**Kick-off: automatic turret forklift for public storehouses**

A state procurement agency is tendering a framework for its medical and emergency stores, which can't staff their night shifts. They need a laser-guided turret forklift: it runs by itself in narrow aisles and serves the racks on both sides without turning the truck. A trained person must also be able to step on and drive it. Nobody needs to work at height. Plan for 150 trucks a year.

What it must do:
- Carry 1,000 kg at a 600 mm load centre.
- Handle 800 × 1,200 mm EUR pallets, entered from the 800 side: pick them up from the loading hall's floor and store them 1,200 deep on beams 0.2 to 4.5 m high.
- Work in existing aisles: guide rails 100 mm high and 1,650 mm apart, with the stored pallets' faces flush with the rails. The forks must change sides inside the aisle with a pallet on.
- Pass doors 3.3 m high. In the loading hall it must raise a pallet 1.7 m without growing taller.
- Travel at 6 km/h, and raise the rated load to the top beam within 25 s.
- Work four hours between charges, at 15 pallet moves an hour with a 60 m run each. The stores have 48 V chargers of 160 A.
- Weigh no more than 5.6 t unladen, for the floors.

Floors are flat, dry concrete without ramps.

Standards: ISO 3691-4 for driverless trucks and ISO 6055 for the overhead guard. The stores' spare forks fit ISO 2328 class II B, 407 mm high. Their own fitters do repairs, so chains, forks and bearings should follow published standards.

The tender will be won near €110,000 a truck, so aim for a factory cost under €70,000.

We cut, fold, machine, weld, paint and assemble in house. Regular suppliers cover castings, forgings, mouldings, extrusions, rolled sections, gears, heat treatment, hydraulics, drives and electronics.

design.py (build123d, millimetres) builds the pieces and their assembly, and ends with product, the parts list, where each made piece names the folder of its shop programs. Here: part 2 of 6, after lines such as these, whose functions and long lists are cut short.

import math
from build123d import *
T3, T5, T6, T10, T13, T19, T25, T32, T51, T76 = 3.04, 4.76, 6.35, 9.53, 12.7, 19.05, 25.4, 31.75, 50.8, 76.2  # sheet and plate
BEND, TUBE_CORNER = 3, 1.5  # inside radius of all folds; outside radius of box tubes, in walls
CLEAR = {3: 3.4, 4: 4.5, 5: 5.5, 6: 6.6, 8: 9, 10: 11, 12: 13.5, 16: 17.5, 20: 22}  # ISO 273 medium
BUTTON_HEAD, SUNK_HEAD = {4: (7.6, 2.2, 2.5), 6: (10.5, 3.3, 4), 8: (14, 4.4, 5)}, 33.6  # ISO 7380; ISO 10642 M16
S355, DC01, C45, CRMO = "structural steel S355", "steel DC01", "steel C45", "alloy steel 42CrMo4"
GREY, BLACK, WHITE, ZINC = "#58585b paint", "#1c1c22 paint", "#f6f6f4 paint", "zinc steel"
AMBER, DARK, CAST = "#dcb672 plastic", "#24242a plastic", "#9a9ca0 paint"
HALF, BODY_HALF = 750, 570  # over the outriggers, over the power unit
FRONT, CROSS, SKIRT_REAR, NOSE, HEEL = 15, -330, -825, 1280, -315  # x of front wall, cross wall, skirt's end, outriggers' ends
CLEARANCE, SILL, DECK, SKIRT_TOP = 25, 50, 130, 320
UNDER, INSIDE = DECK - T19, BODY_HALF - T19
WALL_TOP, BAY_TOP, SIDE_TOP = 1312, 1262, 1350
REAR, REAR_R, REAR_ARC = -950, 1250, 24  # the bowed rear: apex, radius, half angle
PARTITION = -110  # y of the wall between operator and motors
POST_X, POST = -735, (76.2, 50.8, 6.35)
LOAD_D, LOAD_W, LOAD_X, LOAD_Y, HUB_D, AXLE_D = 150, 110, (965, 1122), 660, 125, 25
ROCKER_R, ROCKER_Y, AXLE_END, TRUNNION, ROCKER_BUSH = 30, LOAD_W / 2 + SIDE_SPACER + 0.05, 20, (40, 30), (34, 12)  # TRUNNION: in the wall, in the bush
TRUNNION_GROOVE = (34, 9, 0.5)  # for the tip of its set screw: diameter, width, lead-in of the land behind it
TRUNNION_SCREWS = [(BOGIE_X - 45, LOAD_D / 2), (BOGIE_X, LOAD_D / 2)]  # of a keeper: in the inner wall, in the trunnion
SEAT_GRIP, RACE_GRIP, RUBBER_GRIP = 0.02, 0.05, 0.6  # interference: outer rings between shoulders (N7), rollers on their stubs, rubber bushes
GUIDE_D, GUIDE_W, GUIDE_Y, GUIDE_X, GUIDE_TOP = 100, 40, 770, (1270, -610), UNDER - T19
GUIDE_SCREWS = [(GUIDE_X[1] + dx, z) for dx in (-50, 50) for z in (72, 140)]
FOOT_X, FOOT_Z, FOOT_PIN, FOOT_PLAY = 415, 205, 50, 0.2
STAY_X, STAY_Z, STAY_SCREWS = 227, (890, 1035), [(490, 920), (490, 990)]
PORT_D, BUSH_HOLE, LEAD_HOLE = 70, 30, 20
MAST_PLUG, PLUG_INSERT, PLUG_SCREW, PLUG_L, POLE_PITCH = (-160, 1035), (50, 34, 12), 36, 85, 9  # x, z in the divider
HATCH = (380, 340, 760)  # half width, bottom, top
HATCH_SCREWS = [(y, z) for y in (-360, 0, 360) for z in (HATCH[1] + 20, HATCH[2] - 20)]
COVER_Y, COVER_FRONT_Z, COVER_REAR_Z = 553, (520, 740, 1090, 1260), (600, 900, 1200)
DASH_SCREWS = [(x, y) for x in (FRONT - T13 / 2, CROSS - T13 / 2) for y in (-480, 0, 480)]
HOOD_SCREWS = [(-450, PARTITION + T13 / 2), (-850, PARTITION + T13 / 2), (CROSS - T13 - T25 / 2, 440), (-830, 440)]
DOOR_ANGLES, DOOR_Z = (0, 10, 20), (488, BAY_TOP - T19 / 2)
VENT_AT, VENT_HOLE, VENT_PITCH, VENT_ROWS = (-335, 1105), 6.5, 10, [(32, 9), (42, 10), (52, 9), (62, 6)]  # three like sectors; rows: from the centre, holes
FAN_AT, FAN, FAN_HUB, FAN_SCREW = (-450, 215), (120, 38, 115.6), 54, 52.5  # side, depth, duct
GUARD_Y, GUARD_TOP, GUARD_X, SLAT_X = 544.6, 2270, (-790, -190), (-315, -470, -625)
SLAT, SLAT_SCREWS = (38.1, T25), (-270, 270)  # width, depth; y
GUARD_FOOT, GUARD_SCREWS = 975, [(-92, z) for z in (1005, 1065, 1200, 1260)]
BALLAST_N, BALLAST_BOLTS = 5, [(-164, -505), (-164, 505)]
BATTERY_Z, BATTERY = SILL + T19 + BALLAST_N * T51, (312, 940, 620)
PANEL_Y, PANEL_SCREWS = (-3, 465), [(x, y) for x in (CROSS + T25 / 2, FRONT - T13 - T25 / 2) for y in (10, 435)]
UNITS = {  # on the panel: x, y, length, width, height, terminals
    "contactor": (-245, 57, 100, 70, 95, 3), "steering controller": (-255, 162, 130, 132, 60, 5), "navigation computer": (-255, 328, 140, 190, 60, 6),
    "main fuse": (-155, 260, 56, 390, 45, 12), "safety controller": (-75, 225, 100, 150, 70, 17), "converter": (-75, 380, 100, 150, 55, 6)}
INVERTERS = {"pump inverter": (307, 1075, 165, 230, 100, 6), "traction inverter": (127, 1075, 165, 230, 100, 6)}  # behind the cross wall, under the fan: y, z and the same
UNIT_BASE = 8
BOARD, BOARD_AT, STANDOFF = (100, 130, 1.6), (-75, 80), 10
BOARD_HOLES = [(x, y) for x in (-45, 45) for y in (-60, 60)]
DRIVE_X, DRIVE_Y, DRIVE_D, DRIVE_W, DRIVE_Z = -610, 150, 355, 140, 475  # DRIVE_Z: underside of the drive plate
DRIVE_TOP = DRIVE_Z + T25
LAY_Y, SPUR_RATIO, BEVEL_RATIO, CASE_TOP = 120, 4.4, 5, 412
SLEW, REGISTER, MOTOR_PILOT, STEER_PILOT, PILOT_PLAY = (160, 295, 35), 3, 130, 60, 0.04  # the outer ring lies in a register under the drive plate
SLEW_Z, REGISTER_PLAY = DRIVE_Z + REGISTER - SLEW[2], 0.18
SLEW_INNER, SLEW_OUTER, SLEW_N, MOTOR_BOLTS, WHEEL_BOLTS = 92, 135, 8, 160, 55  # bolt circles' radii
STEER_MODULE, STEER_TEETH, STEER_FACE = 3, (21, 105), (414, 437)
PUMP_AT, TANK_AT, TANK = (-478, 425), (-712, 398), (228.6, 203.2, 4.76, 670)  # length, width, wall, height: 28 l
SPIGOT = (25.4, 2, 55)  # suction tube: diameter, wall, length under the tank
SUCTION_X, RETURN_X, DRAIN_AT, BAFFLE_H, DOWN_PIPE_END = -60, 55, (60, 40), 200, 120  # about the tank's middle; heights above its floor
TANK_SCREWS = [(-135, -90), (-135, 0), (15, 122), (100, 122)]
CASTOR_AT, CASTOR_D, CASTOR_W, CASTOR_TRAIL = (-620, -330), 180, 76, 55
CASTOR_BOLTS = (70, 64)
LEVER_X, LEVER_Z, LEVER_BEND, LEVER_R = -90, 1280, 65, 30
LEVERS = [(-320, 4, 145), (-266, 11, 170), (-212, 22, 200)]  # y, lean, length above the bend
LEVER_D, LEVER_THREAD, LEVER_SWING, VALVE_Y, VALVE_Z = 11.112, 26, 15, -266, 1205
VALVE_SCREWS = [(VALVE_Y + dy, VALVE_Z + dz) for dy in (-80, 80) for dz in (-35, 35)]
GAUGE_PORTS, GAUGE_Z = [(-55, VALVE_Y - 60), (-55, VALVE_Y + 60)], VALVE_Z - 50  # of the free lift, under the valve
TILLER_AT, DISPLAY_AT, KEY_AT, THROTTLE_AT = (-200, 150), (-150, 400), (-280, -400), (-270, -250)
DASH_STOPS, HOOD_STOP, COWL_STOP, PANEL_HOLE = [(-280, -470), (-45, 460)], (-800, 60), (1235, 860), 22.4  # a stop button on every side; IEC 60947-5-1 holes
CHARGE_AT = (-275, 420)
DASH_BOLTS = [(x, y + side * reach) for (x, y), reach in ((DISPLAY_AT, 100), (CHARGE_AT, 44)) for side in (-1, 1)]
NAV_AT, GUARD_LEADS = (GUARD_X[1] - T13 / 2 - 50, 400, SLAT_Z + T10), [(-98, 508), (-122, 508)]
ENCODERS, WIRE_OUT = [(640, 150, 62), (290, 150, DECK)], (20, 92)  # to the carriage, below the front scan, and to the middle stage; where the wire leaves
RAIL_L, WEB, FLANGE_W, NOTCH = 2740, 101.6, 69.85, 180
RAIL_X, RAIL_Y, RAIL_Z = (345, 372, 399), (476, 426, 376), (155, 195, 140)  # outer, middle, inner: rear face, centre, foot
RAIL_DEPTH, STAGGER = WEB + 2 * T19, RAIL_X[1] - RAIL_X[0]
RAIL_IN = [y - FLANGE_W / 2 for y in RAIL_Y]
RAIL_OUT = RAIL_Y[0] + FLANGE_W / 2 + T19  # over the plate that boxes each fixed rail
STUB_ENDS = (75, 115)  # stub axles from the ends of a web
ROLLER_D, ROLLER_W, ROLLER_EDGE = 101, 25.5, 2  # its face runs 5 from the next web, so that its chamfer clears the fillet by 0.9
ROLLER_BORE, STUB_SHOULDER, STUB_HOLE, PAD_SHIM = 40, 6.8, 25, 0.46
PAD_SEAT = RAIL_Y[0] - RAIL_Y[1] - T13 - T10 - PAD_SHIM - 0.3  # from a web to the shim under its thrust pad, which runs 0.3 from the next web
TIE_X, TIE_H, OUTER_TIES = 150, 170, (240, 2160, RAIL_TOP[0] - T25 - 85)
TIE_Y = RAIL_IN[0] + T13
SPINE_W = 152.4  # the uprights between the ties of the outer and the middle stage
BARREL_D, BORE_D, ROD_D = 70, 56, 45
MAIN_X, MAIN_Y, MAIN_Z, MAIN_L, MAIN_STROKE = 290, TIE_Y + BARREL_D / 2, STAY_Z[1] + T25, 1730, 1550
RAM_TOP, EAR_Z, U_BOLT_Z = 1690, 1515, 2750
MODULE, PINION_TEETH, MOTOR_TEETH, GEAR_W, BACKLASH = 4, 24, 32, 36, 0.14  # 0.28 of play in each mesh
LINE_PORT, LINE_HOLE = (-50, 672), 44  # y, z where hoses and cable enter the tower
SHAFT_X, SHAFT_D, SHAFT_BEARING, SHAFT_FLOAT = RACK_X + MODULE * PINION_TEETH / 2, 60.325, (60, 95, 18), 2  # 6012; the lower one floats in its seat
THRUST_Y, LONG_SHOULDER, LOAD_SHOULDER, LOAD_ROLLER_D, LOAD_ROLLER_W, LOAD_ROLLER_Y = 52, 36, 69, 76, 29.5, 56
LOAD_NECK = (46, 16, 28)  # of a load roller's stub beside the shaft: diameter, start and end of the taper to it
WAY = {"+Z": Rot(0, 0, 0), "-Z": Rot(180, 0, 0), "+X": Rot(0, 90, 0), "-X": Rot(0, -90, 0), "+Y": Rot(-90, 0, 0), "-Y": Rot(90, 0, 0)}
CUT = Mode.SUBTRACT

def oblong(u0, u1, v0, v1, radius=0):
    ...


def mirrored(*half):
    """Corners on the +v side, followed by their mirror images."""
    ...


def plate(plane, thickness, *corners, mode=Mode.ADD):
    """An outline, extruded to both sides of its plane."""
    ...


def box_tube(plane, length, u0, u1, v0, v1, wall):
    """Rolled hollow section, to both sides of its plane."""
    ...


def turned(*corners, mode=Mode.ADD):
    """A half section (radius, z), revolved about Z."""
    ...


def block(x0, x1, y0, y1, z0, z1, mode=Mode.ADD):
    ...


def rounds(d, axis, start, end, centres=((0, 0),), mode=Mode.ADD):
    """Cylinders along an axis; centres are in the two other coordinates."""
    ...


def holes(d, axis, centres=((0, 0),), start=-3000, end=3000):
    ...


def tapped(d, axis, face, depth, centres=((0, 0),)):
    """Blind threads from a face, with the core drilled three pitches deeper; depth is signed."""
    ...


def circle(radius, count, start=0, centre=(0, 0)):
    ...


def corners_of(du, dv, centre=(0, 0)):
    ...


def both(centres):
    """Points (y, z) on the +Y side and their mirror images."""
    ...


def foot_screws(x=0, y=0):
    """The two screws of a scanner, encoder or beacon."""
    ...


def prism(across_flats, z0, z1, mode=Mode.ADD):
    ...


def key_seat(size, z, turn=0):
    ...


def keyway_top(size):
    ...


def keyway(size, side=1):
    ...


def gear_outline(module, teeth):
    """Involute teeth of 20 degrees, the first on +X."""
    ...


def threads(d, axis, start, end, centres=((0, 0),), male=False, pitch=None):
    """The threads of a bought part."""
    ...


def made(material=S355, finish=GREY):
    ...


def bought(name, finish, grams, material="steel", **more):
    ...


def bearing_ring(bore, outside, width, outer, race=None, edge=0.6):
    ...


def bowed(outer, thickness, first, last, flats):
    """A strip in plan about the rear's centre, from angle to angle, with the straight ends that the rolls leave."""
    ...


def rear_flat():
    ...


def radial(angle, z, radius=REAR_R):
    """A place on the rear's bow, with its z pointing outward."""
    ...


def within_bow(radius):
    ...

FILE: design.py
@made(CRMO, GREY)
def make_trunnion():
    """Flush with its wall at z = 0. Its shoulder guides the rocker, and the set screw stands in its groove; the thread is for drawing it out."""
    (head, journal), shoulder = (d / 2 - 0.02 for d in TRUNNION), ROCKER_Y + T13 + 0.3 + LOAD_Y - HALF
    tip, floor, lead = shoulder - T13, TRUNNION_GROOVE[0] / 2, TRUNNION_GROOVE[2]
    low, high = ((side * TRUNNION_GROOVE[1] - T19) / 2 for side in (-1, 1))
    with BuildPart() as pin:
        turned((0, tip), (journal - 1, tip), (journal, tip + 1), (journal, shoulder), (head - 0.5, shoulder), (head, shoulder + 0.5),
               (head, low), (floor, low), (floor, high), (head - lead, high), (head, high + lead), (head, -0.5), (head - 0.5, 0), (0, 0))
        tapped(8, "Z", 0, -12)
    return pin.part


@made(finish="yellow zinc steel")
def make_trunnion_keeper():
    (rear, z), (front, _) = TRUNNION_SCREWS
    with BuildPart() as keeper:
        plate(Plane.XZ, T6, *oblong(rear - 18, front + 18, z - 18, z + 18, 8))
        holes(CLEAR[8], "Y", TRUNNION_SCREWS)
    return keeper.part


GUIDE_ROLLER = "polyurethane guide roller 100 x 40, bore 16, ball bearings, 300 kg"


@bought(GUIDE_ROLLER, "steel", 180)
def make_guide_sleeve():
    with BuildPart() as sleeve:
        turned((8.1, 0), (14, 0), (14, -20), (18, -26), (14, -32), (14, -GUIDE_W - 8), (8.1, -GUIDE_W - 8))
    return sleeve.part


@bought(GUIDE_ROLLER, AMBER, 850, "polyurethane")
def make_guide_roller():
    with BuildPart() as roller:
        turned((14.05, -6), (GUIDE_D / 2, -6, 6), (GUIDE_D / 2, -6 - GUIDE_W, 6), (14.05, -6 - GUIDE_W), (14.05, -32), (18.05, -26), (14.05, -20))
    return roller.part


@made(finish=BLACK)
def make_guide_flange():
    with BuildPart() as flange:
        plate(Plane.XZ, T13, *oblong(GUIDE_X[1] - 70, GUIDE_X[1] + 70, 54, 160, 8))
        holes(CLEAR[12], "Y", GUIDE_SCREWS)
    return flange.part


@made(finish=BLACK)
def make_guide_arm():
    with BuildPart() as arm:
        plate(Plane.XY, T19, (-55, BODY_HALF + T13), (55, BODY_HALF + T13), (32, GUIDE_Y + 32, 26), (-32, GUIDE_Y + 32, 26))
        holes(16, "Z", [(0, GUIDE_Y)])
    return arm.part


@made(finish=BLACK)
def make_guide_gusset():
    with BuildPart() as gusset:
        plate(Plane.YZ, T13, (0, 0), (125, 0), (125, 8), (15, 45), (0, 45))
    return gusset.part


# ---- Covers
def vent_holes():
    """A round vent: three perforated sectors about a solid triangle, each with one hole left out."""
    sector = [Vector(VENT_PITCH * (k - (count - 1) / 2), reach) for reach, count in VENT_ROWS for k in range(count) if (reach, 2 * k + 1) != VENT_ROWS[2]]
    return [tuple(Vector(VENT_AT) + spot.rotate(Axis.Z, turn))[:2] for turn in (0, 120, 240) for spot in sector]


def side_cover(side):
    """A white side sheet with a flange folded inward at each end; drawn for +Y, mirrored for -Y, which has the vent."""
    front, foot, flange, outer = FRONT - T13, SKIRT_TOP + 1, GUARD_Y + 1.5, BEND + T3
    with BuildPart() as cover:
        plate(Plane.XY, 2 * SIDE_TOP, (POST_X, flange), (POST_X, BODY_HALF, outer), (front, BODY_HALF, outer), (front, flange), (front - T3, flange),
              (front - T3, BODY_HALF - T3, BEND), (POST_X + T3, BODY_HALF - T3, BEND), (POST_X + T3, flange))
        plate(Plane.XZ, 4 * BODY_HALF, (POST_X, foot), (front, foot), (front, WALL_TOP - 2), (front - 12, WALL_TOP - 2), (-55, SIDE_TOP, 40),
              (-450, SIDE_TOP, 400), (POST_X + 12, BAY_TOP + 12), (POST_X, BAY_TOP + 12), mode=Mode.INTERSECT)
        holes(CLEAR[6], "X", [(COVER_Y, z) for z in COVER_FRONT_Z], front - T3, front)
        holes(CLEAR[6], "X", [(COVER_Y, z) for z in COVER_REAR_Z], POST_X, POST_X + T3)
        if side < 0:
            holes(VENT_HOLE, "Y", vent_holes())
            mirror(about=Plane.XZ, mode=Mode.REPLACE)
    return cover.part


@made(DC01, WHITE)
def make_right_cover():
    return side_cover(-1)


@made(DC01, WHITE)
def make_left_cover():
    return side_cover(1)


@made(finish=WHITE)
def make_nut_strip():
    with BuildPart() as strip:
        block(-T6, 0, -T13 / 2, T13 / 2, COVER_FRONT_Z[0] - 15, COVER_FRONT_Z[-1] + 15)
        holes(6, "X", [(0, z) for z in COVER_FRONT_Z])
    return strip.part


@made(DC01, WHITE)
def make_motor_door():
    with BuildPart() as door:
        extrude(bowed(REAR_R, T3, -3, REAR_ARC, (45, rear_flat())).moved(Pos(0, 0, SKIRT_TOP + 3)), BAY_TOP - SKIRT_TOP - 3, dir=(0, 0, 1))
        with Locations(*[radial(angle, z) for angle in DOOR_ANGLES for z in DOOR_Z]):
            Cylinder(CLEAR[6] / 2, 20, mode=CUT)
        with Locations(*[radial(angle, z + 24 * k) for angle in (3, 10, 17) for z in (580, 1040) for k in range(5)]):
            Box(10, 110, 20, mode=CUT)  # cooling air in below, out above
    return door.part


@made(DC01, WHITE)
def make_motor_hood():
    post_y = BODY_HALF - POST[1] - 1
    with BuildPart() as hood:
        plate(Plane.XY.offset(BAY_TOP + T3 / 2), T3, (REAR, PARTITION), (CROSS - T13 - 1, PARTITION), (CROSS - T13 - 1, BODY_HALF - 4),
              (POST_X + 8, BODY_HALF - 4), (POST_X + 8, post_y), (REAR, post_y))
        within_bow(REAR_R)
        holes(CLEAR[6], "Z", HOOD_SCREWS)
        holes(CLEAR[4], "Z", corners_of(FAN_SCREW, FAN_SCREW, FAN_AT))
        holes(PANEL_HOLE, "Z", [HOOD_STOP])
        for x in range(-50, 51, 10):
            half = round(math.sqrt((FAN[2] / 2) ** 2 - x**2))
            block(FAN_AT[0] + x - 3, FAN_AT[0] + x + 3, FAN_AT[1] - half, FAN_AT[1] + half, BAY_TOP, BAY_TOP + T3, CUT)  # the fan's outlet
    return hood.part


# It draws air from the door's slots up through the inverters' fins: 800 W at full load warm it by 25 K
FAN_UNIT = "axial fan 120 x 120 x 38, 24 V 7 W, 185 m3/h"


@bought(FAN_UNIT, DARK, 180, "PBT-GF30")
def make_fan_frame():
    """Its outlet lies on z = 0."""
    side, deep, duct = FAN
    with BuildPart() as frame:
        for z in (2.5, deep - 2.5):
            plate(Plane.XY.offset(z), 5, *oblong(-side / 2, side / 2, -side / 2, side / 2, 6))
        rounds(side - 0.4, "Z", 0, deep)
        holes(duct, "Z")
        rounds(FAN_HUB, "Z", 0, 4.5)
        with Locations((0, 0, 2.25)), PolarLocations(duct / 4 + 1, 4):
            Box(duct / 2, 4.6, 4.5)
        holes(4.3, "Z", corners_of(FAN_SCREW, FAN_SCREW))
    return frame.part


@bought(FAN_UNIT, DARK, 124, "PBT-GF30")
def make_fan_rotor():
    _, deep, duct = FAN
    with BuildPart() as rotor:
        turned((0, 4.9), (FAN_HUB / 2, 4.9), (FAN_HUB / 2, deep - 0.5, 2), (0, deep - 0.5))
        with Locations((0, 0, deep / 2 + 2)), PolarLocations(duct / 3, 5):
            Box(duct / 3, 40, 1.5, rotation=(40, 0, 0))
        rounds(duct - 3, "Z", 0, deep, mode=Mode.INTERSECT)
    return rotor.part


def lever_slots(plane):
    for y, _, _ in LEVERS:
        plate(plane, 100, *oblong(LEVER_X - 26, LEVER_X + 26, y - 8, y + 8, 7), mode=CUT)


@made(DC01, BLACK)
def make_dash():
    lip, top, half = FRONT + BEND, WALL_TOP + T3, BODY_HALF - 4
    with BuildPart() as dash:
        plate(Plane.XZ, 2 * half, (CROSS - T13, WALL_TOP), (lip, WALL_TOP, BEND), (lip, top - 32), (lip + T3, top - 32), (lip + T3, top, BEND + T3), (CROSS - T13, top))
        for side in (-1, 1):
            plate(Plane.XY.offset(top), 20, *oblong(-150, -40, side * (GUARD_Y - 1), side * BODY_HALF), mode=CUT)  # guard posts
        lever_slots(Plane.XY.offset(top))
        holes(CLEAR[6], "Z", DASH_SCREWS)
        holes(12, "Z", GUARD_LEADS)
        holes(PANEL_HOLE, "Z", [*DASH_STOPS, KEY_AT, THROTTLE_AT, TILLER_AT, DISPLAY_AT])
        holes(CLEAR[5], "Z", circle(32, 3, 0, TILLER_AT) + DASH_BOLTS)
        plate(Plane.XY.offset(top), 20, *oblong(CHARGE_AT[0] - 23, CHARGE_AT[0] + 23, CHARGE_AT[1] - 33, CHARGE_AT[1] + 33, 4), mode=CUT)
    return dash.part


@made("rubber EPDM", "black rubber")
def make_lever_bezel():
    with BuildPart() as bezel:
        plate(Plane.XY.offset(T10 / 2), T10, *oblong(LEVER_X - 50, LEVER_X + 50, VALVE_Y - 100, VALVE_Y + 100, 15))
        lever_slots(Plane.XY)
    return bezel.part


@made("rubber EPDM", "black rubber")
def make_floor_mat():
    with BuildPart() as mat:
        plate(Plane.XY.offset(T6 / 2), T6, (-520, -515, 15), (-520, PARTITION - 10, 15), (-910, PARTITION - 10, 15), (-875, -330), (-815, -515, 15))
    return mat.part


@made(DC01, BLACK)
def make_battery_hatch():
    with BuildPart() as hatch:
        plate(Plane.YZ.offset(FRONT + T3 / 2), T3, *oblong(-HATCH[0], HATCH[0], *HATCH[1:], 10))
        holes(CLEAR[6], "X", HATCH_SCREWS)
    return hatch.part


def rubber_bush(hole, bore, wall):
    with BuildPart() as bush:
        turned((bore / 2, -wall - 2), (hole / 2 - 0.5, -wall - 2), ((hole + RUBBER_GRIP) / 2, -wall), ((hole + RUBBER_GRIP) / 2, 0), (hole / 2 + 4, 0), (hole / 2 + 4, 3), (bore / 2, 3, 2))
    return bush.part


@bought("rubber wall bush, 70 mm hole, 60 mm bore", "black rubber", 30, "rubber")
def make_grommet():
    return rubber_bush(PORT_D, PORT_D - 10, T13)


@bought("rubber wall bush, 44 mm hole, 36 mm bore", "black rubber", 14, "rubber")
def make_line_grommet():
    return rubber_bush(LINE_HOLE, LINE_HOLE - 8, T19)


@bought("rubber wall bush, 30 mm hole, 25 mm bore", "black rubber", 6, "rubber")
def make_boom_grommet():
    return rubber_bush(BUSH_HOLE, BUSH_HOLE - 5, T13)


@bought("rubber wall bush, 20 mm hole, 12 mm bore", "black rubber", 5, "rubber")
def make_lead_grommet():
    return rubber_bush(LEAD_HOLE, 12, T19)


@bought("rubber wall bush, 12 mm hole, 7 mm bore", "black rubber", 2, "rubber")
def make_dash_grommet():
    return rubber_bush(12, 7, T3)


# ---- Overhead guard
def guard_frame(side):
    """Post and roof rail in one, countersunk outside. Its four screws hold 25 kN m, so the post bends first, at 15."""
    rear, front = GUARD_X
    with BuildPart() as frame:
        plate(Plane.XZ, T19, (-140, GUARD_FOOT), (-45, GUARD_FOOT), (-48, SIDE_TOP), (-92, 2000, 2000), (-105, GUARD_TOP - 55, 30), (front, GUARD_TOP, 20),
              (rear, GUARD_TOP - 10, 12), (rear, GUARD_TOP - 92, 12), (front - 50, GUARD_TOP - 92, 40), (-182, 2130, 40), (-180, 1958, 8), (-192, 1945, 8), (-143, SIDE_TOP))
        with Locations(*[Pos(x, side * T19 / 2, z) * WAY["+Y" if side > 0 else "-Y"] for x, z in GUARD_SCREWS]):
            CounterSinkHole(CLEAR[16] / 2, SUNK_HEAD / 2, T19, 90)
    return frame.part


@made()
def make_guard_side():
    return guard_frame(-1)


@made()
def make_left_guard_side():
    return guard_frame(1)


@made()
def make_guard_bar():
    with BuildPart() as bar:
        block(-T13 / 2, T13 / 2, -GUARD_Y, GUARD_Y, -35, 35)
    return bar.part


@made(finish=BLACK)
def make_guard_slat():
    """Two take the cube of ISO 6055, 662 J: they bear 44 kN, and with the frame spring back from 700 J. The screws are for a roof pane."""
    wide, deep = SLAT
    with BuildPart() as slat:
        block(-wide / 2, wide / 2, -GUARD_Y, GUARD_Y, -deep, 0)
        holes(8, "Z", [(0, y) for y in SLAT_SCREWS])
    return slat.part


# ---- Battery and electrics
@made(finish=BLACK)
def make_ballast():
    with BuildPart() as ballast:
        plate(Plane.XY.offset(T51 / 2), T51, *oblong(CROSS + 4, FRONT - T13 - 4, 6 - INSIDE, INSIDE - 6, 25))
        holes(CLEAR[16], "Z", BALLAST_BOLTS)
    return ballast.part


@bought("lithium iron phosphate traction battery 48 V 300 Ah, steel case, with management, protection and thermistors", "#2c4f8c paint", 300000)
def make_battery():
    deep, wide, high = BATTERY
    with BuildPart() as battery:
        plate(Plane.XY.offset(high / 2), high, *oblong(-deep / 2, deep / 2, -wide / 2, wide / 2, 10))
        block(-40, 40, -535, 535, 0, 10)
        holes(CLEAR[16], "Z", [(0, y) for _, y in BALLAST_BOLTS])
        block(-150, -60, wide / 2, wide / 2 + 45, high - 130, high - 20)  # DIN 43589 plug, 640 A
        for x in (-100, 100):
            plate(Plane.YZ.offset(x), 12, (-wide / 2, 60), (-wide / 2, 130), (-wide / 2 - 60, 130, 25), (-wide / 2 - 60, 60, 25))
        holes(30, "X", [(-wide / 2 - 30, 95)])
    return battery.part


def unit_screws(name):
    x, y, deep, wide, *_ = UNITS[name]
    return corners_of(deep / 2 - 8, wide / 2 - 8, (x, y))[::3]


@made("aluminium 6061-T6", "aluminium")
def make_controller_panel():
    with BuildPart() as panel:
        plate(Plane.XY.offset(T10 / 2), T10, *oblong(CROSS + 2, FRONT - T13 - 2, *PANEL_Y, 8))
        holes(CLEAR[8], "Z", PANEL_SCREWS)
        holes(6, "Z", [screw for name in UNITS for screw in unit_screws(name)])
        holes(4, "Z", [(BOARD_AT[0] + x, BOARD_AT[1] + y) for x, y in BOARD_HOLES])
    return panel.part


def terminal(name, k):
    """The top of a unit's k-th terminal, from the unit's own origin; the row runs along the longer side."""
    _, _, deep, wide, high, count = (UNITS | INVERTERS)[name]
    step = (k + 0.5) / count - 0.5
    return ((deep - 42) * step, 0, high) if deep > wide else (0, (wide - 30) * step, high)


def panel_unit(name):
    """A case on a base plate, with a row of terminals. An inverter has four screws and a layer of fins under its case, the others two screws."""
    _, _, deep, wide, high, count = (UNITS | INVERTERS)[name]
    with BuildPart() as unit:
        plate(Plane.XY.offset(UNIT_BASE / 2), UNIT_BASE, *oblong(-deep / 2, deep / 2, -wide / 2, wide / 2, 4))
        plate(Plane.XY.offset((high - 6) / 2), high - 18, *oblong(17 - deep / 2, deep / 2 - 17, 3 - wide / 2, wide / 2 - 3, 6))
        rounds(min(16, (max(deep, wide) - 42) / count), "Z", high - 12, high, [terminal(name, k)[:2] for k in range(count)])
        holes(CLEAR[6], "Z", corners_of(deep / 2 - 8, wide / 2 - 8)[::1 if name in INVERTERS else 3])
        if name in INVERTERS:
            with Locations((0, 0, 26)), GridLocations(10, 0, 12, 1):
                Box(7.5, wide, 36, mode=CUT)
    return unit.part


@bought("AC motor controller 48 V 550 A on a finned heat sink, CAN, for the pump", DARK, 4200, "aluminium")
def make_pump_inverter():
    return panel_unit("pump inverter")


@bought("AC motor controller 48 V 350 A on a finned heat sink, CAN, with brake output and two-channel encoder input", DARK, 3800, "aluminium")
def make_traction_inverter():
    return panel_unit("traction inverter")


@bought("steering controller 48 V 50 A, two channels, CAN", DARK, 1100, "aluminium")
def make_steering_controller():
    return panel_unit("steering controller")


@bought("fanless navigation computer 24 V 30 W, CAN, Ethernet, Wi-Fi", CAST, 1600, "aluminium")
def make_navigation_computer():
    return panel_unit("navigation computer")


@bought("main contactor 48 V 800 A, coil 24 V", DARK, 1700, "PBT")
def make_contactor():
    return panel_unit("contactor")


@bought("fuse block 80 V: 600 A main fuse, 200 and 15 A fuses ahead of the contactor, 400, 250, 50 and 40 A fuses behind it, negative bar", "#c9b48a plastic", 1400, "PBT")
def make_main_fuse():
    return panel_unit("main fuse")


@bought("DC converter 48 V to 24 V 400 W, fused outputs", CAST, 1200, "aluminium")
def make_converter():
    return panel_unit("converter")


@bought("safety controller 24 V 10 W, two channels, four analogue inputs, CANopen Safety, PL d", "#e3c010 plastic", 450, "PC")
def make_safety_controller():
    return panel_unit("safety controller")


@bought("keyed heavy-duty plug with bulkhead socket, 2 poles of 80 A and 8 of 16 A, IP65", CAST, 420, "aluminium")
def make_mast_plug():
    """The mast's cable ends in its hood; behind the wall its cores part at five terminals: CAN, 0 V, 48 V, 24 V, stop circuit."""
    wide, high, deep = PLUG_INSERT
    with BuildPart() as housing:
        plate(Plane.XY.offset(2.5), 5, *oblong(-PLUG_SCREW - 6, PLUG_SCREW + 6, -22, 22, 4))
        plate(Plane.XY.offset(32), 64, *oblong(-30, 30, -21, 21, 6))
        rounds(24, "Z", 0, PLUG_L)
        plate(Plane.XY.offset(-deep / 2), deep, *oblong(-wide / 2, wide / 2, -high / 2, high / 2, 3))
        rounds(7, "Z", -deep - 6, 0, [(k * POLE_PITCH, 0) for k in range(-2, 3)])
        holes(CLEAR[4], "Z", [(-PLUG_SCREW, 0), (PLUG_SCREW, 0)])
    return housing.part


@made("FR4", "green")
def make_valve_board():
    """CAN node with four valve outputs and four sensor inputs; one in the power unit, one in the boom."""
    with BuildPart() as board:
        block(-BOARD[0] / 2, BOARD[0] / 2, -BOARD[1] / 2, BOARD[1] / 2, 0, BOARD[2])
        holes(4.3, "Z", BOARD_HOLES)
    return board.part


@bought("hexagon standoff M4 x 10, male and female", "brass", 4, "brass", threads=threads(4, "Z", 0, -8, male=True) + threads(4, "Z", STANDOFF, 2))
def make_standoff():
    with BuildPart() as standoff:
        prism(7, 0, STANDOFF)
        rounds(4, "Z", -8, 0)
        holes(4, "Z", start=2, end=STANDOFF)
    return standoff.part


def foot():
    plate(Plane.XY.offset(4), 8, *oblong(-30, 30, -62, 62, 6))
    holes(CLEAR[6], "Z", foot_screws())


def scanner(head):
    """It looks along +X; its lead leaves at the back."""
    with BuildPart() as unit:
        foot()
        plate(Plane.XY.offset(35), 70, *oblong(-45, 45, -45, 45, 30))
        turned((0, 70), (34, 70), (42, 60 + head), (44, 60 + head), (44, 70 + head, 5), (0, 70 + head))
    return unit.part


@bought("safety laser scanner 24 V 7 W, 275 degrees, PL d", "#3a3a30 plastic", 1150, "aluminium")
def make_safety_scanner():
    return scanner(45)


@bought("laser navigation scanner 24 V 20 W, 360 degrees, reflector positioning to 5 mm", "#2a5caa paint", 2400, "aluminium")
def make_navigation_scanner():
    return scanner(80)


@bought("flashing beacon with horn, 24 V 10 W, 95 dB", "#e08a14 plastic", 380, "PC")
def make_beacon():
    """It stays below the navigation scanner's plane."""
    with BuildPart() as beacon:
        foot()
        turned((0, 0), (42, 0), (42, 35), (38, 35), (35, 75, 12), (0, 75))
    return beacon.part


@bought("draw-wire height encoder 6 m, 24 V, two channels, CANopen Safety, PL d", DARK, 1500, "aluminium")
def make_height_encoder():
    x, top = WIRE_OUT
    with BuildPart() as encoder:
        foot()
        rounds(84, "Y", -22, 22, [(x - 36, 46)])
        rounds(58, "Y", 22, 45, [(x - 36, 46)])
        rounds(14, "Z", 46, top, [(x, 0)])
    return encoder.part


# ---- Drive unit, drawn about the steering axis from the floor up
GEARBOX = "spur and bevel drive gearbox 22:1, oil bath, taper roller bearings and lip seals"
TRACTION = "AC traction motor 48 V 6.5 kW 2300 rpm with encoder"
BRAKE = "spring-applied brake 60 N m, 24 V, bore 30"
STEERING = "steering gear motor 48 V 600 W, planetary 60:1, with two angle signals"
SLEWING = "sealed slewing bearing 160 x 295 x 35, crossed rollers, static 173 kN"
AXLE_Z, SPUR_Z, MOTOR_H = DRIVE_D / 2, (370, 392), 330
SPUR_R = LAY_Y / (1 + SPUR_RATIO)
BEVEL_R = (70, 95)


@bought(GEARBOX, BLACK, 32000, "cast iron", threads=threads(10, "Z", CASE_TOP, CASE_TOP - 20, circle(SLEW_INNER, SLEW_N, 22.5)))
def make_gear_case():
    pilot, top = (SLEW[0] - PILOT_PLAY) / 2, SLEW_Z + 15
    with BuildPart() as case:
        rounds(216, "Z", 362, CASE_TOP, [(0, 0), (0, LAY_Y)])
        turned((0, CASE_TOP), (pilot, CASE_TOP), (pilot, top - 1), (pilot - 1, top), (0, top))  # centres the ring gear and the slewing bearing
        block(-65, 65, 76, 185, AXLE_Z, 362)
        rounds(224, "Y", 76, 185, [(0, AXLE_Z)])
        rounds(110, "Y", 31, 76, [(0, AXLE_Z)])
        holes(200, "Y", [(0, AXLE_Z)], 88, 173)
        holes(60.1, "Y", [(0, AXLE_Z)], 0, 180)
        holes(202, "Z", [(0, LAY_Y)], SPUR_Z[0] - 0.1, SPUR_Z[1] + 0.1)
        holes(40.1, "Z", [(0, LAY_Y)], AXLE_Z, SPUR_Z[0])
        holes(50, "Z", start=SPUR_Z[0] - 0.1, end=SPUR_Z[1] + 0.1)
        holes(40.1, "Z", start=SPUR_Z[1], end=500)
        holes(10, "Z", circle(SLEW_INNER, SLEW_N, 22.5), CASE_TOP - 20, CASE_TOP)
    return case.part


@bought(GEARBOX, "steel", 450)
def make_input_pinion():
    with BuildPart() as pinion:
        rounds(2 * SPUR_R - 0.4, "Z", *SPUR_Z)
        rounds(40, "Z", SPUR_Z[1], 430)
        turned((0, 395), (12.5, 395), (12.5, 429), (13.5, 430), (0, 430), mode=CUT)
        block(0, keyway_top(25), -4, 4, 395, 430, CUT)
    return pinion.part


@bought(GEARBOX, "steel", 5200)
def make_lay_shaft():
    low, high = BEVEL_R
    with BuildPart() as shaft:
        turned((0, AXLE_Z + low), (low / BEVEL_RATIO, AXLE_Z + low), (high / BEVEL_RATIO, AXLE_Z + high), (high / BEVEL_RATIO, AXLE_Z + high + 3), (20, AXLE_Z + high + 3),
               (20, SPUR_Z[0]), (LAY_Y - SPUR_R, SPUR_Z[0]), (LAY_Y - SPUR_R, SPUR_Z[1]), (0, SPUR_Z[1]))
    return shaft.part


@bought(GEARBOX, "steel", 9500, threads=threads(16, "Z", 10, 30, circle(WHEEL_BOLTS, 6)))
def make_output_shaft():
    """Along Z from the wheel's middle: flange, journal and crown wheel."""
    low, high = BEVEL_R
    with BuildPart() as shaft:
        turned((0, -10), (30, -10), (30, 10), (75, 10), (75, 30.9), (30, 30.9), (30, 88.1), (40, 88.1), (40, LAY_Y + 0.4 + low / BEVEL_RATIO), (low, LAY_Y + 0.4 + low / BEVEL_RATIO),
               (high, LAY_Y + 0.4 + high / BEVEL_RATIO), (high, 158), (30, 158), (30, 179), (0, 179))
        holes(16, "Z", circle(WHEEL_BOLTS, 6), 10, 31)
    return shaft.part


@bought("drive wheel 355 x 140, polyurethane on a steel rim", BLACK, 19000)
def make_drive_rim():
    with BuildPart() as rim:
        turned(*mirrored((30.05, 10), (115, 10, 10), (125, DRIVE_W / 2), (140, DRIVE_W / 2)))
        holes(CLEAR[16], "Z", circle(WHEEL_BOLTS, 6))
    return rim.part


@bought("drive wheel 355 x 140, polyurethane on a steel rim", AMBER, 6200, "polyurethane")
def make_drive_tyre():
    with BuildPart() as tyre:
        turned(*mirrored((140, DRIVE_W / 2), (DRIVE_D / 2, DRIVE_W / 2, 12)))
    return tyre.part


@bought(SLEWING, "steel", 4850)
def make_slewing_inner():
    with BuildPart() as ring:
        add(bearing_ring(*SLEW, outer=False, race=113))
        with Locations(*[(x, y, SLEW[2]) for x, y in circle(SLEW_INNER, SLEW_N, 22.5)]):
            CounterBoreHole(CLEAR[10] / 2, 8.75, 12)
        block(-200, 200, -200, 200, SLEW[2] - 1, SLEW[2], CUT)
    return ring.part


@bought(SLEWING, "steel", 6550, threads=threads(10, "Z", SLEW[2], 0, circle(SLEW_OUTER, SLEW_N, 22.5)))
def make_slewing_outer():
    with BuildPart() as ring:
        add(bearing_ring(*SLEW, outer=True, race=113))
        holes(10, "Z", circle(SLEW_OUTER, SLEW_N, 22.5))
    return ring.part


def ring_gear_section():
    tip, bore, top = STEER_MODULE * (STEER_TEETH[1] / 2 + 1), SLEW[0] / 2, SLEW_Z
    return [(bore + 1, CASE_TOP), (106, CASE_TOP), (108, STEER_FACE[0]), (tip, STEER_FACE[0]), (tip, STEER_FACE[1]), (109, STEER_FACE[1]),
            (106, top), (bore + 1, top), (bore, top - 1), (bore, CASE_TOP + 1)]


@made(CRMO, "blackened steel")
def make_ring_gear():
    with BuildPart() as gear:
        turned(*ring_gear_section())
        holes(CLEAR[10], "Z", circle(SLEW_INNER, SLEW_N, 22.5))
        extrude(gear_outline(STEER_MODULE, STEER_TEETH[1]), DRIVE_Z, dir=(0, 0, 1), mode=Mode.INTERSECT, clean=False)
    return gear.part


GEAR_HUB, PINION_HUB, GEAR_PLAY = 18, 44, 0.04


def gear_section(module, teeth, bore, width, hub, hub_length):
    """The turned blank: teeth about z = 0, the hub above."""
    tip, r, half, top = module * (teeth / 2 + 1), (bore + GEAR_PLAY) / 2, width / 2, width / 2 + hub_length
    return [(r + 0.5, -half), (tip, -half), (tip, half), (hub / 2, half), (hub / 2, top - 0.5), (hub / 2 - 0.5, top), (r + 0.5, top), (r, top - 0.5), (r, 0.5 - half)]


def keyed_gear(module, teeth, bore, width, hub, hub_length):
    with BuildPart() as gear:
        turned(*gear_section(module, teeth, bore, width, hub, hub_length))
        keyway(round(bore))
        holes(8, "X", [(0, (width + hub_length) / 2)], -hub, 0)
        extrude(gear_outline(module, teeth).moved(Pos(0, 0, -width)), 3 * width, dir=(0, 0, 1), mode=Mode.INTERSECT, clean=False)
    return gear.part


STEERING_PINION = (STEER_MODULE, STEER_TEETH[0], 25, STEER_FACE[1] - STEER_FACE[0], 46, GEAR_HUB)
TRAVERSE_PINION = (MODULE, PINION_TEETH, SHAFT_D, GEAR_W, 84, PINION_HUB)
MOTOR_GEAR = (MODULE, MOTOR_TEETH, 35, GEAR_W, 56, GEAR_HUB)


@made(CRMO, "blackened steel")
def make_steering_pinion():
    return keyed_gear(*STEERING_PINION)


def finned_motor(d, high, box=45):
    """A stator between two end shields, the upper one ribbed, with its terminal box on +X."""
    turned((0, 14), (d / 2, 14), (d / 2, 60), (d / 2 - 6, 60), (d / 2 - 6, high - 60), (d / 2, high - 60), (d / 2, high, 8), (0, high))
    with Locations((0, 0, high - 32)), PolarLocations(d / 2, 20, 9):
        Box(10, d / 14, 36, mode=CUT)
    block(d / 2 - 15, d / 2 + box, -d / 5, d / 5, high - 130, high - 70)


def motor_pilot(d):
    r = (d - PILOT_PLAY) / 2
    turned((0, -6), (r - 1, -6), (r, -5), (r, 0), (0, 0))


@bought(TRACTION, BLACK, 34000, threads=threads(8, "Z", MOTOR_H, MOTOR_H - 18, circle(85, 3, 60)))
def make_traction_motor():
    with BuildPart() as motor:
        finned_motor(210, MOTOR_H)
        rounds(220, "Z", 0, 14)
        with Locations((0, 0, 7)), PolarLocations(MOTOR_BOLTS - 20, 4, 45):
            Box(70, 30, 14)
        motor_pilot(MOTOR_PILOT)
        holes(CLEAR[12], "Z", circle(MOTOR_BOLTS, 4, 45))
        holes(121, "Z", start=59.9, end=MOTOR_H - 59.9)
        holes(30.05, "Z")
        holes(8, "Z", circle(85, 3, 60), MOTOR_H - 18, MOTOR_H)
    return motor.part


@bought(TRACTION, "steel", 16000)
def make_traction_rotor():
    with BuildPart() as rotor:
        rounds(120, "Z", 60, MOTOR_H - 60)
        rounds(30, "Z", 430 - DRIVE_TOP, MOTOR_H + 35)
        turned((0, 396 - DRIVE_TOP), (11.5, 396 - DRIVE_TOP), (12.48, 397 - DRIVE_TOP), (12.48, 0), (0, 0))  # slides into the gearbox's pinion
        block(0, 15.5, -4, 4, 398 - DRIVE_TOP, 428 - DRIVE_TOP)  # keys for the pinion and the brake's hub
        block(0, 18, -4, 4, MOTOR_H + 6, MOTOR_H + 32)
    return rotor.part


@bought(BRAKE, "steel", 6500)
def make_brake():
    with BuildPart() as brake:
        turned((30, 0), (97, 0), (97, 70, 4), (30, 70), (30, 25), (74, 25), (74, 10), (30, 10))
        holes(CLEAR[8], "Z", circle(85, 3, 60))
    return brake.part


@bought(BRAKE, "#4a4038 plastic", 700)
def make_brake_disc():
    with BuildPart() as disc:
        bore = (30 + GEAR_PLAY) / 2
        turned((bore, 5), (26, 5), (26, 10.05), (72, 10.05), (72, 24.95), (26, 24.95), (26, 33), (bore, 33))
        block(0, 18.3, -4, 4, 5, 33, CUT)
    return disc.part


@bought(STEERING, CAST, 8500, "aluminium")
def make_steering_motor():
    with BuildPart() as motor:
        finned_motor(92, 320, 14)
        plate(Plane.XY.offset(7), 14, *oblong(-50, 50, -50, 50, 9))
        motor_pilot(STEER_PILOT)
        holes(CLEAR[8], "Z", corners_of(40, 40))
        holes(25.05, "Z", start=-6, end=40)
        holes(61, "Z", start=19.9, end=50.1)
    return motor.part


@bought(STEERING, "steel", 1100)
def make_steering_shaft():
    with BuildPart() as shaft:
        rounds(25, "Z", STEER_FACE[0] - DRIVE_TOP, 20)
        rounds(60, "Z", 20, 50)
        key_seat(25, (sum(STEER_FACE) + GEAR_HUB) / 2 - DRIVE_TOP)
    return shaft.part


@bought("AC pump motor 48 V 15 kW with 16 cm3 gear pump, rear inlet, 175 bar", BLACK, 68000)
def make_pump_unit():
    with BuildPart() as pump:
        finned_motor(206, 400)
        plate(Plane.XY.offset(7), 14, *oblong(-106, 106, -106, 106, 14))
        rounds(129.6, "Z", -20, 0)
        plate(Plane.XY.offset(-75), 110, *oblong(-45, 45, -42, 42, 15))
        holes(CLEAR[12], "Z", corners_of(90, 90))
    return pump.part


@made(finish=BLACK)
def make_tank_shell():
    """Filled with 25 l; with all rams out 12.7 l stay, 300 deep."""
    long, wide, wall, high = TANK
    with BuildPart() as shell:
        box_tube(Plane.XY.offset(T6 + high / 2), high, -long / 2, long / 2, -wide / 2, wide / 2, wall)
    return shell.part

@made(finish=BLACK)
def make_tank_base():
    x, y = TANK[0] / 2 + 7, TANK[1] / 2 + 7
    with BuildPart() as base:
        plate(Plane.XY.offset(T6 / 2), T6, (-150, -y, 12), (x, -y, 12), (x, 138, 12), (-5, 138, 12), (-5, y), (-x, y, 12), (-150, 20, 12))
        holes(CLEAR[8], "Z", TANK_SCREWS)
        holes(SPIGOT[0] + 0.2, "Z", [(SUCTION_X, 0)])
        holes(16, "Z", [DRAIN_AT])
    return base.part


@made(finish=BLACK)
def make_tank_baffle():
    """Returning oil must rise over it to reach the suction tube; its cut corners let both sides drain."""
    half = TANK[1] / 2 - TANK[2] - 0.5
    with BuildPart() as baffle:
        plate(Plane.YZ, T3, (15 - half, 0), (half - 15, 0), (half, 15), (half, BAFFLE_H), (-half, BAFFLE_H), (-half, 15))
    return baffle.part


@bought("screw plug DIN908 M16x1.5, steel, hexagon socket 8, with sealing ring", ZINC, 23, threads=threads(16, "Z", 0, -12, male=True, pitch=1.5))
def make_drain_plug():
    with BuildPart() as plug:
        turned((0, -12), (7, -12), (8, -11), (8, 0), (10.5, 0), (10.5, 3), (0, 3))
        prism(8, -4.5, 3, CUT)
    return plug.part


@made(finish=BLACK)
def make_tank_spigot():
    """The suction hose is clipped on below the drive plate."""
    d, wall, below = SPIGOT
    with BuildPart() as spigot:
        turned(*oblong(d / 2 - wall, d / 2, -below, T6 + 10))
    return spigot.part


FILTER_SCREWS = [(RETURN_X, -45), (RETURN_X, 45)]


@made(finish=BLACK)
def make_tank_lid():
    x, y = TANK[0] / 2 + 5, TANK[1] / 2 + 5
    with BuildPart() as lid:
        plate(Plane.XY.offset(T6 / 2), T6, *oblong(-x, x, -y, y, 12))
        holes(66, "Z", [(RETURN_X, 0)])
        holes(6, "Z", FILTER_SCREWS)
    return lid.part


@bought("tank-top return filter 60 l/min, 10 micron, with down pipe, filler, breather and dipstick", CAST, 1200, "aluminium")
def make_return_filter():
    end = DOWN_PIPE_END - TANK[3] - T6
    with BuildPart() as unit:
        turned((0, -160), (14, -160), (14, end), (16, end), (16, -160), (32.5, -150), (32.5, 0), (54, 0), (54, 8), (36, 8), (36, 65, 8), (0, 65))
        holes(CLEAR[6], "Z", [(0, y) for _, y in FILTER_SCREWS])
    return unit.part


CASTOR, CASTOR_H = "sprung swivel castor 180 x 76, polyurethane, 1200 kg", SKIRT_TOP - T19


@bought(CASTOR, ZINC, 3500)
def make_castor_plate():
    with BuildPart() as top:
        plate(Plane.XY.offset(CASTOR_H - 6), 12, *oblong(-88, 88, -82, 82, 12))
        turned((0, CASTOR_H - 12), (20, CASTOR_H - 12), (20, CASTOR_H - 40), (35, CASTOR_H - 40), (35, CASTOR_H - 50), (0, CASTOR_H - 50))
        holes(CLEAR[12], "Z", corners_of(*CASTOR_BOLTS))
    return top.part


@bought(CASTOR, ZINC, 9000)
def make_castor_fork():
    axle = (-CASTOR_TRAIL, CASTOR_D / 2)
    with BuildPart() as fork:
        plate(Plane.XZ, CASTOR_W + 22, (axle[0] - 30, axle[1] - 28, 20), (axle[0] + 25, axle[1] - 28, 20), (52, 205), (-62, 205))
        block(-150, 150, -CASTOR_W / 2 - 1, CASTOR_W / 2 + 1, 0, 190, CUT)
        rounds(25, "Y", -CASTOR_W / 2 - 15, CASTOR_W / 2 + 15, [axle])
        turned((0, 205), (52, 205), (52, CASTOR_H - 12.05), (20.05, CASTOR_H - 12.05), (20.05, CASTOR_H - 39.95), (35.05, CASTOR_H - 39.95),
               (35.05, CASTOR_H - 50.05), (0, CASTOR_H - 50.05))
    return fork.part


@bought(CASTOR, AMBER, 5500, "polyurethane")
def make_castor_wheel():
    with BuildPart() as wheel:
        turned(*mirrored((12.55, CASTOR_W / 2 + 0.9), (25, CASTOR_W / 2 + 0.9), (25, CASTOR_W / 2), (CASTOR_D / 2, CASTOR_W / 2, 8)))
    return wheel.part


# ---- Operator's controls
VALVE = ("control valve 60 l/min 175 bar, 24 V proportional solenoids, sealed section reliefs of 120 bar (free lift) and 135 bar (mast lift), holding and hand lowering valves, "
         "three spring-centred levers with position sensors on CAN")


@bought(VALVE, BLACK, 13000, "cast iron", threads=threads(8, "X", FRONT - T13, FRONT - T13 - 18, VALVE_SCREWS) + threads(12, "Z", GAUGE_Z, GAUGE_Z + 17, GAUGE_PORTS, pitch=1.5))
def make_control_valve():
    with BuildPart() as valve:
        block(-150, FRONT - T13, VALVE_Y - 95, VALVE_Y + 95, VALVE_Z - 50, VALVE_Z + 50)
        block(LEVER_X - 30, LEVER_X + 30, VALVE_Y - 76, VALVE_Y + 76, VALVE_Z + 50, LEVER_Z + 14)
        rounds(40, "X", -215, -150, [(y, VALVE_Z) for y, _, _ in LEVERS])
        for y, _, _ in LEVERS:
            holes(36.1, "Y", [(LEVER_X, LEVER_Z)], y - 10.05, y + 10.05)
            for side in (-1, 1):
                with Locations(Pos(LEVER_X, y, LEVER_Z) * Rot(0, side * LEVER_SWING, 0)):
                    Box(20, 20.1, 40, align=(Align.CENTER, Align.CENTER, Align.MIN), mode=CUT)  # the yoke's end stops
        holes(8, "X", VALVE_SCREWS, FRONT - T13 - 18, FRONT)
        holes(12, "Z", GAUGE_PORTS, GAUGE_Z, GAUGE_Z + 17)
    return valve.part


@bought(VALVE, ZINC, 150, threads=threads(12, "Z", LEVER_THREAD, -3))
def make_lever_yoke():
    with BuildPart() as yoke:
        rounds(36, "Y", -10, 10)
        block(-10, 10, -10, 10, 0, LEVER_THREAD)
        holes(12, "Z", start=-3, end=LEVER_THREAD)
    return yoke.part


def lever(index):
    """A rod with M12 rolled on both ends. It leans sideways above the dash, so that the grips stand apart."""
    _, lean, length = LEVERS[index]
    top = (length * math.sin(math.radians(lean)), LEVER_BEND + length * math.cos(math.radians(lean)))
    with BuildPart() as rod:
        with BuildLine(Plane.YZ):
            FilletPolyline((0, 0), (0, LEVER_BEND), top, radius=LEVER_R)
        with BuildSketch():
            Circle(LEVER_D / 2)
        sweep()
    return rod.part


@made(CRMO, ZINC)
def make_lift_lever():
    return lever(0)


@made(CRMO, ZINC)
def make_traverse_lever():
    return lever(1)


@made(CRMO, ZINC)
def make_swing_lever():
    return lever(2)


@bought("tapered lever grip 24 x 80, M12", DARK, 22, "PA6", threads=threads(12, "Z", -22, 2))
def make_lever_grip():
    with BuildPart() as grip:
        turned((6, -70), (8, -70), (12.5, 10, 6), (0, 10), (0, 2), (6, 2))
    return grip.part


TILLER, TILLER_SCREW_Z = "steer-by-wire sensor 24 V with friction brake, shaft 16 with a flat", 24


@bought(TILLER, DARK, 600, "aluminium", threads=threads(5, "Z", 0, -14, circle(32, 3)))
def make_steering_sensor():
    with BuildPart() as sensor:
        turned((0, -60), (40, -60), (40, 0), (8.05, 0), (8.05, -30), (15, -30), (15, -40.1), (0, -40.1))
        holes(5, "Z", circle(32, 3), -14, 0)
    return sensor.part


@bought(TILLER, "steel", 110)
def make_steering_spindle():
    with BuildPart() as spindle:
        turned((0, -40.05), (14.95, -40.05), (14.95, -30.05), (8, -30.05), (8, 45), (0, 45))
        block(-8, -7, -8, 8, TILLER_SCREW_Z - 6, TILLER_SCREW_Z + 6, CUT)
    return spindle.part


@bought("disc handwheel 200 mm with revolving knob, steel hub, bore 16", DARK, 520, "PA6", threads=threads(6, "X", -23, -8, [(0, TILLER_SCREW_Z)]))
def make_steering_wheel():
    with BuildPart() as wheel:
        turned((8.02, 15), (22, 15), (26, 34), (84, 38), (84, 32), (102, 32, 8), (102, 56, 8), (84, 56, 6), (82, 46), (8.02, 45))
        holes(6, "X", [(0, TILLER_SCREW_Z)], -30, 0)
        with Locations((-35, -85, 54)):
            Cone(7, 10, 105, align=(Align.CENTER, Align.CENTER, Align.MIN))
    return wheel.part


@bought("7 inch display with mode keys, 24 V 8 W, CAN", DARK, 700, "PC")
def make_display():
    with BuildPart() as display:
        plate(Plane.XZ, 180, (-60, 0), (60, 0), (60, 45, 6), (-60, 14, 6))
        block(-15, 15, -110, 110, 0, 5)
        holes(CLEAR[5], "Z", [(0, -100), (0, 100)])
    return display.part


@bought("charging socket 48 V 160 A, panel mounting, with cap and drive-inhibit contact", DARK, 380, "PA6")
def make_charging_socket():
    with BuildPart() as socket:
        plate(Plane.XY.offset(2.5), 5, *oblong(-28, 28, -52, 52, 6))
        plate(Plane.XY.offset(-17), 76, *oblong(-22, 22, -32, 32, 5))
        holes(CLEAR[5], "Z", [(x - CHARGE_AT[0], y - CHARGE_AT[1]) for x, y in DASH_BOLTS[2:]])
    return socket.part


@bought("emergency stop button 22 mm, 40 mm head, twist release, 2 NC", "red plastic", 56, "PA6", threads=threads(22, "Z", -0.5, -13, male=True, pitch=1.5))
def make_stop_button():
    with BuildPart() as button:
        turned((0, -47), (10, -47), (10, -13), (11, -13), (11, 0), (14.75, 0), (14.75, 11), (9, 11), (9, 20), (20, 20), (20, 39, 10), (0, 39))
    return button.part


@bought("panel key switch 22 mm, 3 positions (off, manual, automatic), supply contact 48 V DC 20 A and 2 NO", DARK, 67, "PA6", threads=threads(22, "Z", -0.5, -13, male=True, pitch=1.5))
def make_key_switch():
    with BuildPart() as switch:
        turned((0, -47), (10, -47), (10, -13), (11, -13), (11, 0), (14.75, 0), (14.75, 12, 2), (0, 12))
        plate(Plane.XZ, 2.5, *oblong(-10, 10, 11, 34, 4))
    return switch.part


@bought("thumb throttle 22 mm, forward and reverse, spring-centred, with horn button, 24 V, two channels", DARK, 120, "PA6", threads=threads(22, "Z", -0.5, -13, male=True, pitch=1.5))
def make_throttle():
    """Let go, it brakes the truck by the motor and then by the brake."""
    with BuildPart() as throttle:
        turned((0, -47), (10, -47), (10, -13), (11, -13), (11, 0), (0, 0))
        plate(Plane.XY.offset(8), 16, *oblong(-28, 28, -24, 24, 8))
        rounds(30, "Y", -18, 2, [(0, 16)])
        rounds(14, "Z", 16, 20, [(0, 13)])
    return throttle.part


@bought("panel nut M22 x 1.5", "grey plastic", 4, "PA6", threads=threads(22, "Z", 0, 6, pitch=1.5))
def make_panel_nut():
    with BuildPart() as nut:
        turned(*oblong(11, 14.5, 0, 6))
    return nut.part


@bought("presence foot switch, momentary, 24 V, 2 NO", DARK, 450, "aluminium")
def make_foot_switch():
    with BuildPart() as pedal:
        plate(Plane.XZ, 80, (-67, 0), (67, 0), (67, 40, 6), (-67, 18, 6))
        block(-15, 15, -60, 60, 0, 4)
        holes(CLEAR[5], "Z", [(0, -50), (0, 50)])
    return pedal.part


# ---- Mast rails and ties
@made()
def make_rail_web():
    with BuildPart() as web:
        block(-WEB / 2, WEB / 2, -T13 / 2, T13 / 2, -RAIL_L / 2, RAIL_L / 2)
        holes(STUB_HOLE, "Y", [(STAGGER, RAIL_L / 2 - STUB_ENDS[0]), (-STAGGER, STUB_ENDS[1] - RAIL_L / 2)])
    return web.part


@made()
def make_rail_flange():
    with BuildPart() as flange:
        block(-T19 / 2, T19 / 2, -FLANGE_W / 2, FLANGE_W / 2, -RAIL_L / 2, RAIL_L / 2)
    return flange.part


@made()
def make_notched_flange():
    """Cut back on one side at one end, where the rail's own roller stands."""
    half, end = FLANGE_W / 2, RAIL_L / 2
    with BuildPart() as flange:
        plate(Plane.YZ, T19, (-half, -end), (half, -end), (half, end - NOTCH), (T13 / 2, end - NOTCH, 10), (T13 / 2, end), (-half, end))
    return flange.part


@made()
def make_rail_cover():
    """Boxes a fixed rail. At full lift with the load in the rack the carriage sways by 25 and rolls by 0.7 degrees, and no rail bears more than 140 MPa."""
    half = RAIL_DEPTH / 2 - T6
    with BuildPart() as cover:
        block(-half, half, -T19 / 2, T19 / 2, -RAIL_L / 2, RAIL_L / 2)
    return cover.part


def stub_axle(shoulder, end, neck=None):
    """Its spigot is plug welded in the plate below z = 0 and its shoulder fillet welded; a roller is pressed on the seat."""
    spigot, seat = STUB_HOLE / 2 - 0.1, (ROLLER_BORE + RACE_GRIP) / 2
    flank = [(25, neck[1]), (neck[0] / 2, neck[2]), (neck[0] / 2, shoulder)] if neck else [(25, shoulder)]
    with BuildPart() as stub:
        turned((0, -12), (spigot - 1, -12), (spigot, -11), (spigot, 0), (25, 0), *flank, (seat, shoulder), (seat, end - 1), (seat - 1, end), (0, end))
    return stub.part


@made(finish="steel")
def make_stub_axle():
    return stub_axle(STUB_SHOULDER, PAD_SEAT)


@made(finish="steel")
def make_load_stub():
    """Necked where the traverse shaft turns beside it; its foot takes a 10 mm fillet."""
    return stub_axle(LOAD_SHOULDER, LOAD_SHOULDER + LOAD_ROLLER_W, LOAD_NECK)


@made("phosphor bronze", "bronze")
def make_thrust_pad():
    """Lies in a roller's bore and slides on the greased web opposite, with 4 to wear. It bears 25 kN only with the load in the rack, where the lift creeps."""
    with BuildPart() as pad:
        rounds(ROLLER_BORE - 0.5, "Z", 0, T10)
    return pad.part


@made(DC01, "steel")
def make_pad_shim():
    """As many go under a pad as its web needs; one is drawn."""
    with BuildPart() as shim:
        rounds(ROLLER_BORE - 2, "Z", 0, PAD_SHIM)
    return shim.part


MAST_ROLLER, TRACK_ROLLER = "mast roller bearing 40 x 101 x 25.5, sealed, static 55 kN", "track roller bearing 40 x 76 x 29.5, sealed, static 35 kN"


@bought(MAST_ROLLER, "steel", 300)
def make_mast_roller_race():
    return bearing_ring(ROLLER_BORE, ROLLER_D, ROLLER_W, outer=False, race=28)


@bought(MAST_ROLLER, "steel", 1020)
def make_mast_roller():
    return bearing_ring(ROLLER_BORE, ROLLER_D, ROLLER_W, outer=True, race=28, edge=ROLLER_EDGE)


@bought(TRACK_ROLLER, "steel", 250)
def make_track_roller_race():
    return bearing_ring(ROLLER_BORE, LOAD_ROLLER_D, LOAD_ROLLER_W, outer=False, race=26)


@bought(TRACK_ROLLER, "steel", 500)
def make_track_roller():
    return bearing_ring(ROLLER_BORE, LOAD_ROLLER_D, LOAD_ROLLER_W, outer=True, race=26, edge=ROLLER_EDGE)


@made()
def make_tie_side():
    """Drawn about its tie's height; the holes take the cylinder's U-bolt in the top tie."""
    with BuildPart() as side:
        plate(Plane.XZ, T19, *oblong(TIE_X, RAIL_X[0], -TIE_H / 2, TIE_H / 2))
        holes(CLEAR[10], "Y", [(MAIN_X + dx, U_BOLT_Z - OUTER_TIES[2]) for dx in (-40, 40)])
    return side.part


@made()
def make_heavy_tie_side():
    with BuildPart() as side:
        plate(Plane.XZ, T32, *oblong(TIE_X, RAIL_X[0], -TIE_H / 2, TIE_H / 2))
    return side.part


@made()
def make_outer_spine():
    """Behind the two upper ties, it keeps them from twisting."""
    with BuildPart() as spine:
        block(TIE_X - 2 * T19, TIE_X - T19, -SPINE_W / 2, SPINE_W / 2, OUTER_TIES[1] - TIE_H / 2, OUTER_TIES[2] + TIE_H / 2)
    return spine.part


@made()
def make_outer_tie():
    with BuildPart() as tie:
        block(TIE_X - T19, TIE_X, -TIE_Y, TIE_Y, -TIE_H / 2, TIE_H / 2)
    return tie.part


@made()
def make_top_yoke():
    slot, inner = ROD_D / 2 + 4, RAIL_IN[0] - 10
    with BuildPart() as yoke:
        plate(Plane.XY, T25, *mirrored((50, 530, 60), (MAIN_X - slot, 530), (MAIN_X - slot, MAIN_Y - slot, 20), (MAIN_X + slot, MAIN_Y - slot, 20),
                                       (MAIN_X + slot, 530), (RAIL_X[0], 530), (RAIL_X[0], inner), (205, inner, 15)))
    return yoke.part


@made()
def make_stay_side():
    with BuildPart() as side:
        plate(Plane.XZ, T13, *oblong(STAY_X + T19, 420, *STAY_Z))
    return side.part


@made()
def make_stay_tie():
    half = RAIL_OUT + T13
    with BuildPart() as tie:
        block(STAY_X, STAY_X + T19, -half, half, *STAY_Z)
        holes(16, "X", both(STAY_SCREWS))
    return tie.part


@made()
def make_cylinder_shelf():
    edge = RAIL_OUT + T13
    with BuildPart() as shelf:
        plate(Plane.XY, T25, (125, RAIL_IN[0], 15), (RAIL_X[0], RAIL_IN[0]), (RAIL_X[0], RAIL_OUT), (420, RAIL_OUT), (420, edge), (125, edge, 15))
        holes(CLEAR[20], "Z", [(MAIN_X, MAIN_Y)])
    return shelf.part


@made()
def make_foot_boss():
    """Welded all round on the boxed rail with 8 mm fillets; the near foot's 34 kN put 35 MPa in their throat and 55 in the rail."""
    with BuildPart() as boss:
        plate(Plane.XZ, T76, *oblong(-55, 55, -40, 95, 12))
        holes(FOOT_PIN, "Y")
    return boss.part


@made(CRMO, GREY)
def make_foot_pin():
    r, tip = (FOOT_PIN - FOOT_PLAY) / 2, 2 - T51 - T76
    with BuildPart() as pin:
        turned((0, tip), (r - 2, tip), (r, tip + 4), (r, 0), (34, 0), (34, 4), (32, 6), (0, 6))
    return pin.part
